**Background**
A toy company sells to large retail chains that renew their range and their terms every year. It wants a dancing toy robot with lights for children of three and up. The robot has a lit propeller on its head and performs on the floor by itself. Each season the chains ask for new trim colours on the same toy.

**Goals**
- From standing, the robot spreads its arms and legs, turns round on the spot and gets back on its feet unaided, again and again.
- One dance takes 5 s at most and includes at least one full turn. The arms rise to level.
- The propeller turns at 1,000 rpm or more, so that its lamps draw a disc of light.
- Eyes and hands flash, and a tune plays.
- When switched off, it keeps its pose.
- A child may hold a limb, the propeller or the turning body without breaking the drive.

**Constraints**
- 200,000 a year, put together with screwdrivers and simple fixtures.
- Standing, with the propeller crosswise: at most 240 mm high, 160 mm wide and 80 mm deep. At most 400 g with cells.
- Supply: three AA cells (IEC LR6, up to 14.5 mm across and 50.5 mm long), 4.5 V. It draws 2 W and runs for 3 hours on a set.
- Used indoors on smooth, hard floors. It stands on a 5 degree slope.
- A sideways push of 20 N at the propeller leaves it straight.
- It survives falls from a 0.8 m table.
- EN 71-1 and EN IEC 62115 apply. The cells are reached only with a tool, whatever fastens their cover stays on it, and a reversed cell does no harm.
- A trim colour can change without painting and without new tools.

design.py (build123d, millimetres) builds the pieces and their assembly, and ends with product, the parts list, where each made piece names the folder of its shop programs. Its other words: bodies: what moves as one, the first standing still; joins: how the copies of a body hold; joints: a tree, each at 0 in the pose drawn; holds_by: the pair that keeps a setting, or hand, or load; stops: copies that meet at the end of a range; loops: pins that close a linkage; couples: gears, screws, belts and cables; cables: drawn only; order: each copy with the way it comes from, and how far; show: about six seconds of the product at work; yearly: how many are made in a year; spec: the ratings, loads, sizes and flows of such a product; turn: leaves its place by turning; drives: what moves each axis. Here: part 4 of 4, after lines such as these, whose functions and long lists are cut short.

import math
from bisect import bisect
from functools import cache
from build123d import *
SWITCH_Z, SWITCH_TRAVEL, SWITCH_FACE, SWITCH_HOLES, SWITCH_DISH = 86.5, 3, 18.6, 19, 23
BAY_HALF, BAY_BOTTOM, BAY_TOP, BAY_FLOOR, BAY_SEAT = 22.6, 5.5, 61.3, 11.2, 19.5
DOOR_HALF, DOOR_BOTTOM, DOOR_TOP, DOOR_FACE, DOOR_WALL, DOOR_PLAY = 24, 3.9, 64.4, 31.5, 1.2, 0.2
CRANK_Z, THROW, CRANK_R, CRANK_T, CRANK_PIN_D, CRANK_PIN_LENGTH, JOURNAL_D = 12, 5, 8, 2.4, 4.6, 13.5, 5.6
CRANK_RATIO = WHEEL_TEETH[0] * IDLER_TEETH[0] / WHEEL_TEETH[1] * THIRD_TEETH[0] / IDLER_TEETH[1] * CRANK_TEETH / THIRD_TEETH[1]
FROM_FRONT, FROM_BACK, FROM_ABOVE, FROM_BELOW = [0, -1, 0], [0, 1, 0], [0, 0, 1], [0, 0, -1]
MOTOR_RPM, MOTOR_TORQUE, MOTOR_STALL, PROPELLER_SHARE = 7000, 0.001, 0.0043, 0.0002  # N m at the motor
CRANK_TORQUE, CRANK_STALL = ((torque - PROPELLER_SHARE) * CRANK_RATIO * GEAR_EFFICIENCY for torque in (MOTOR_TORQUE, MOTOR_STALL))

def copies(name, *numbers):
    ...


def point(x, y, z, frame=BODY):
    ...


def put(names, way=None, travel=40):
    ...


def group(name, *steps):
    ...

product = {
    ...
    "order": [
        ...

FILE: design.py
        group("front", put("Front shell-1"), put("@eyes", FROM_FRONT, 25), put(copies("Mask screw", 1, 2), FROM_BACK, 25), put("Visor-1", FROM_FRONT, 25),
              put("Medallion-1", FROM_FRONT, 15), put("Necklace-1", FROM_FRONT)),
        group("door", put("Battery door-1"), put("Door ornament-1", FROM_BACK, 10), put(copies("Ornament screw", 1, 2), FROM_FRONT, 20)),
        put("Rear shell-1"), put("Door nut-1", FROM_FRONT, 25), put(["Terminal contact-1", "@contact 1", "@contact 2", "@contact 3"], FROM_BACK, 25), put("Necklace band-1", FROM_BACK),
        put(copies("Rear shoulder cover", 1, 2), FROM_BACK), put("Rear hip trim-1", FROM_BACK),
        put("Speaker-1", FROM_FRONT), put("@switch", FROM_FRONT), put(copies("Switch screw", 1, 2), FROM_FRONT),
        put("@gearbox", FROM_FRONT), put(copies("Mount screw", 1, 2) + copies("Foot screw", 1, 2), FROM_FRONT), put("Main board-1", FROM_FRONT, 20), put("Board screw-1", FROM_FRONT, 20),
        put(["@left arm", "@right arm"], FROM_FRONT), put(["@left leg", "@right leg"], FROM_FRONT, 60),
        put("@slider", FROM_FRONT), put(copies("Guide screw", 1, 2, 3), FROM_FRONT, 20), put(["@ear 1", "@ear 2"], FROM_FRONT),
        put("@front", FROM_FRONT), put(copies("Head screw", 1, 2, 3, 4), FROM_BACK),
        put(copies("Front shoulder cover", 1, 2), FROM_FRONT), put("Front hip trim-1", FROM_FRONT), put(copies("Pivot screw", 1, 2, 3, 4), FROM_BACK, 50), put("Belly plate-1", FROM_FRONT, 20),
        put(copies("Cell", 1, 2, 3), FROM_BACK, 25), put("Screw retainer-1", FROM_BACK, 15),
        {"put": ["@door"], "turn": {"at": point(0, BAY_SEAT, DOOR_TOP), "axis": [1, 0, 0], "angle": 6}, "path": [[0, 0.2, -1.7], [0, 25, 0]]},
        put("Door screw-1", FROM_BACK, 25),
    ],
    # The crank's pin rises on the coil's side, where the spring's legs hold 18 N before they part.
    "show": [{"move": {"switch": SWITCH_TRAVEL}, "seconds": 0.6}, {"light": True, "seconds": 1.4}, {"move": {"crank": -360}, "seconds": round(60 * CRANK_RATIO / MOTOR_RPM, 1), "steady": True}],
    "spec": {
        "size": [151, 70, 217],
        "grams": 290,
        "volts": 4.5, "watts": 2, "run_hours": 3,
        "work": [{"drive": "crank", "by": "motor", "out": "slider", "travel": 2 * THROW, "newtons": 11, "rated": round(1000 * CRANK_TORQUE)}],
    },
}
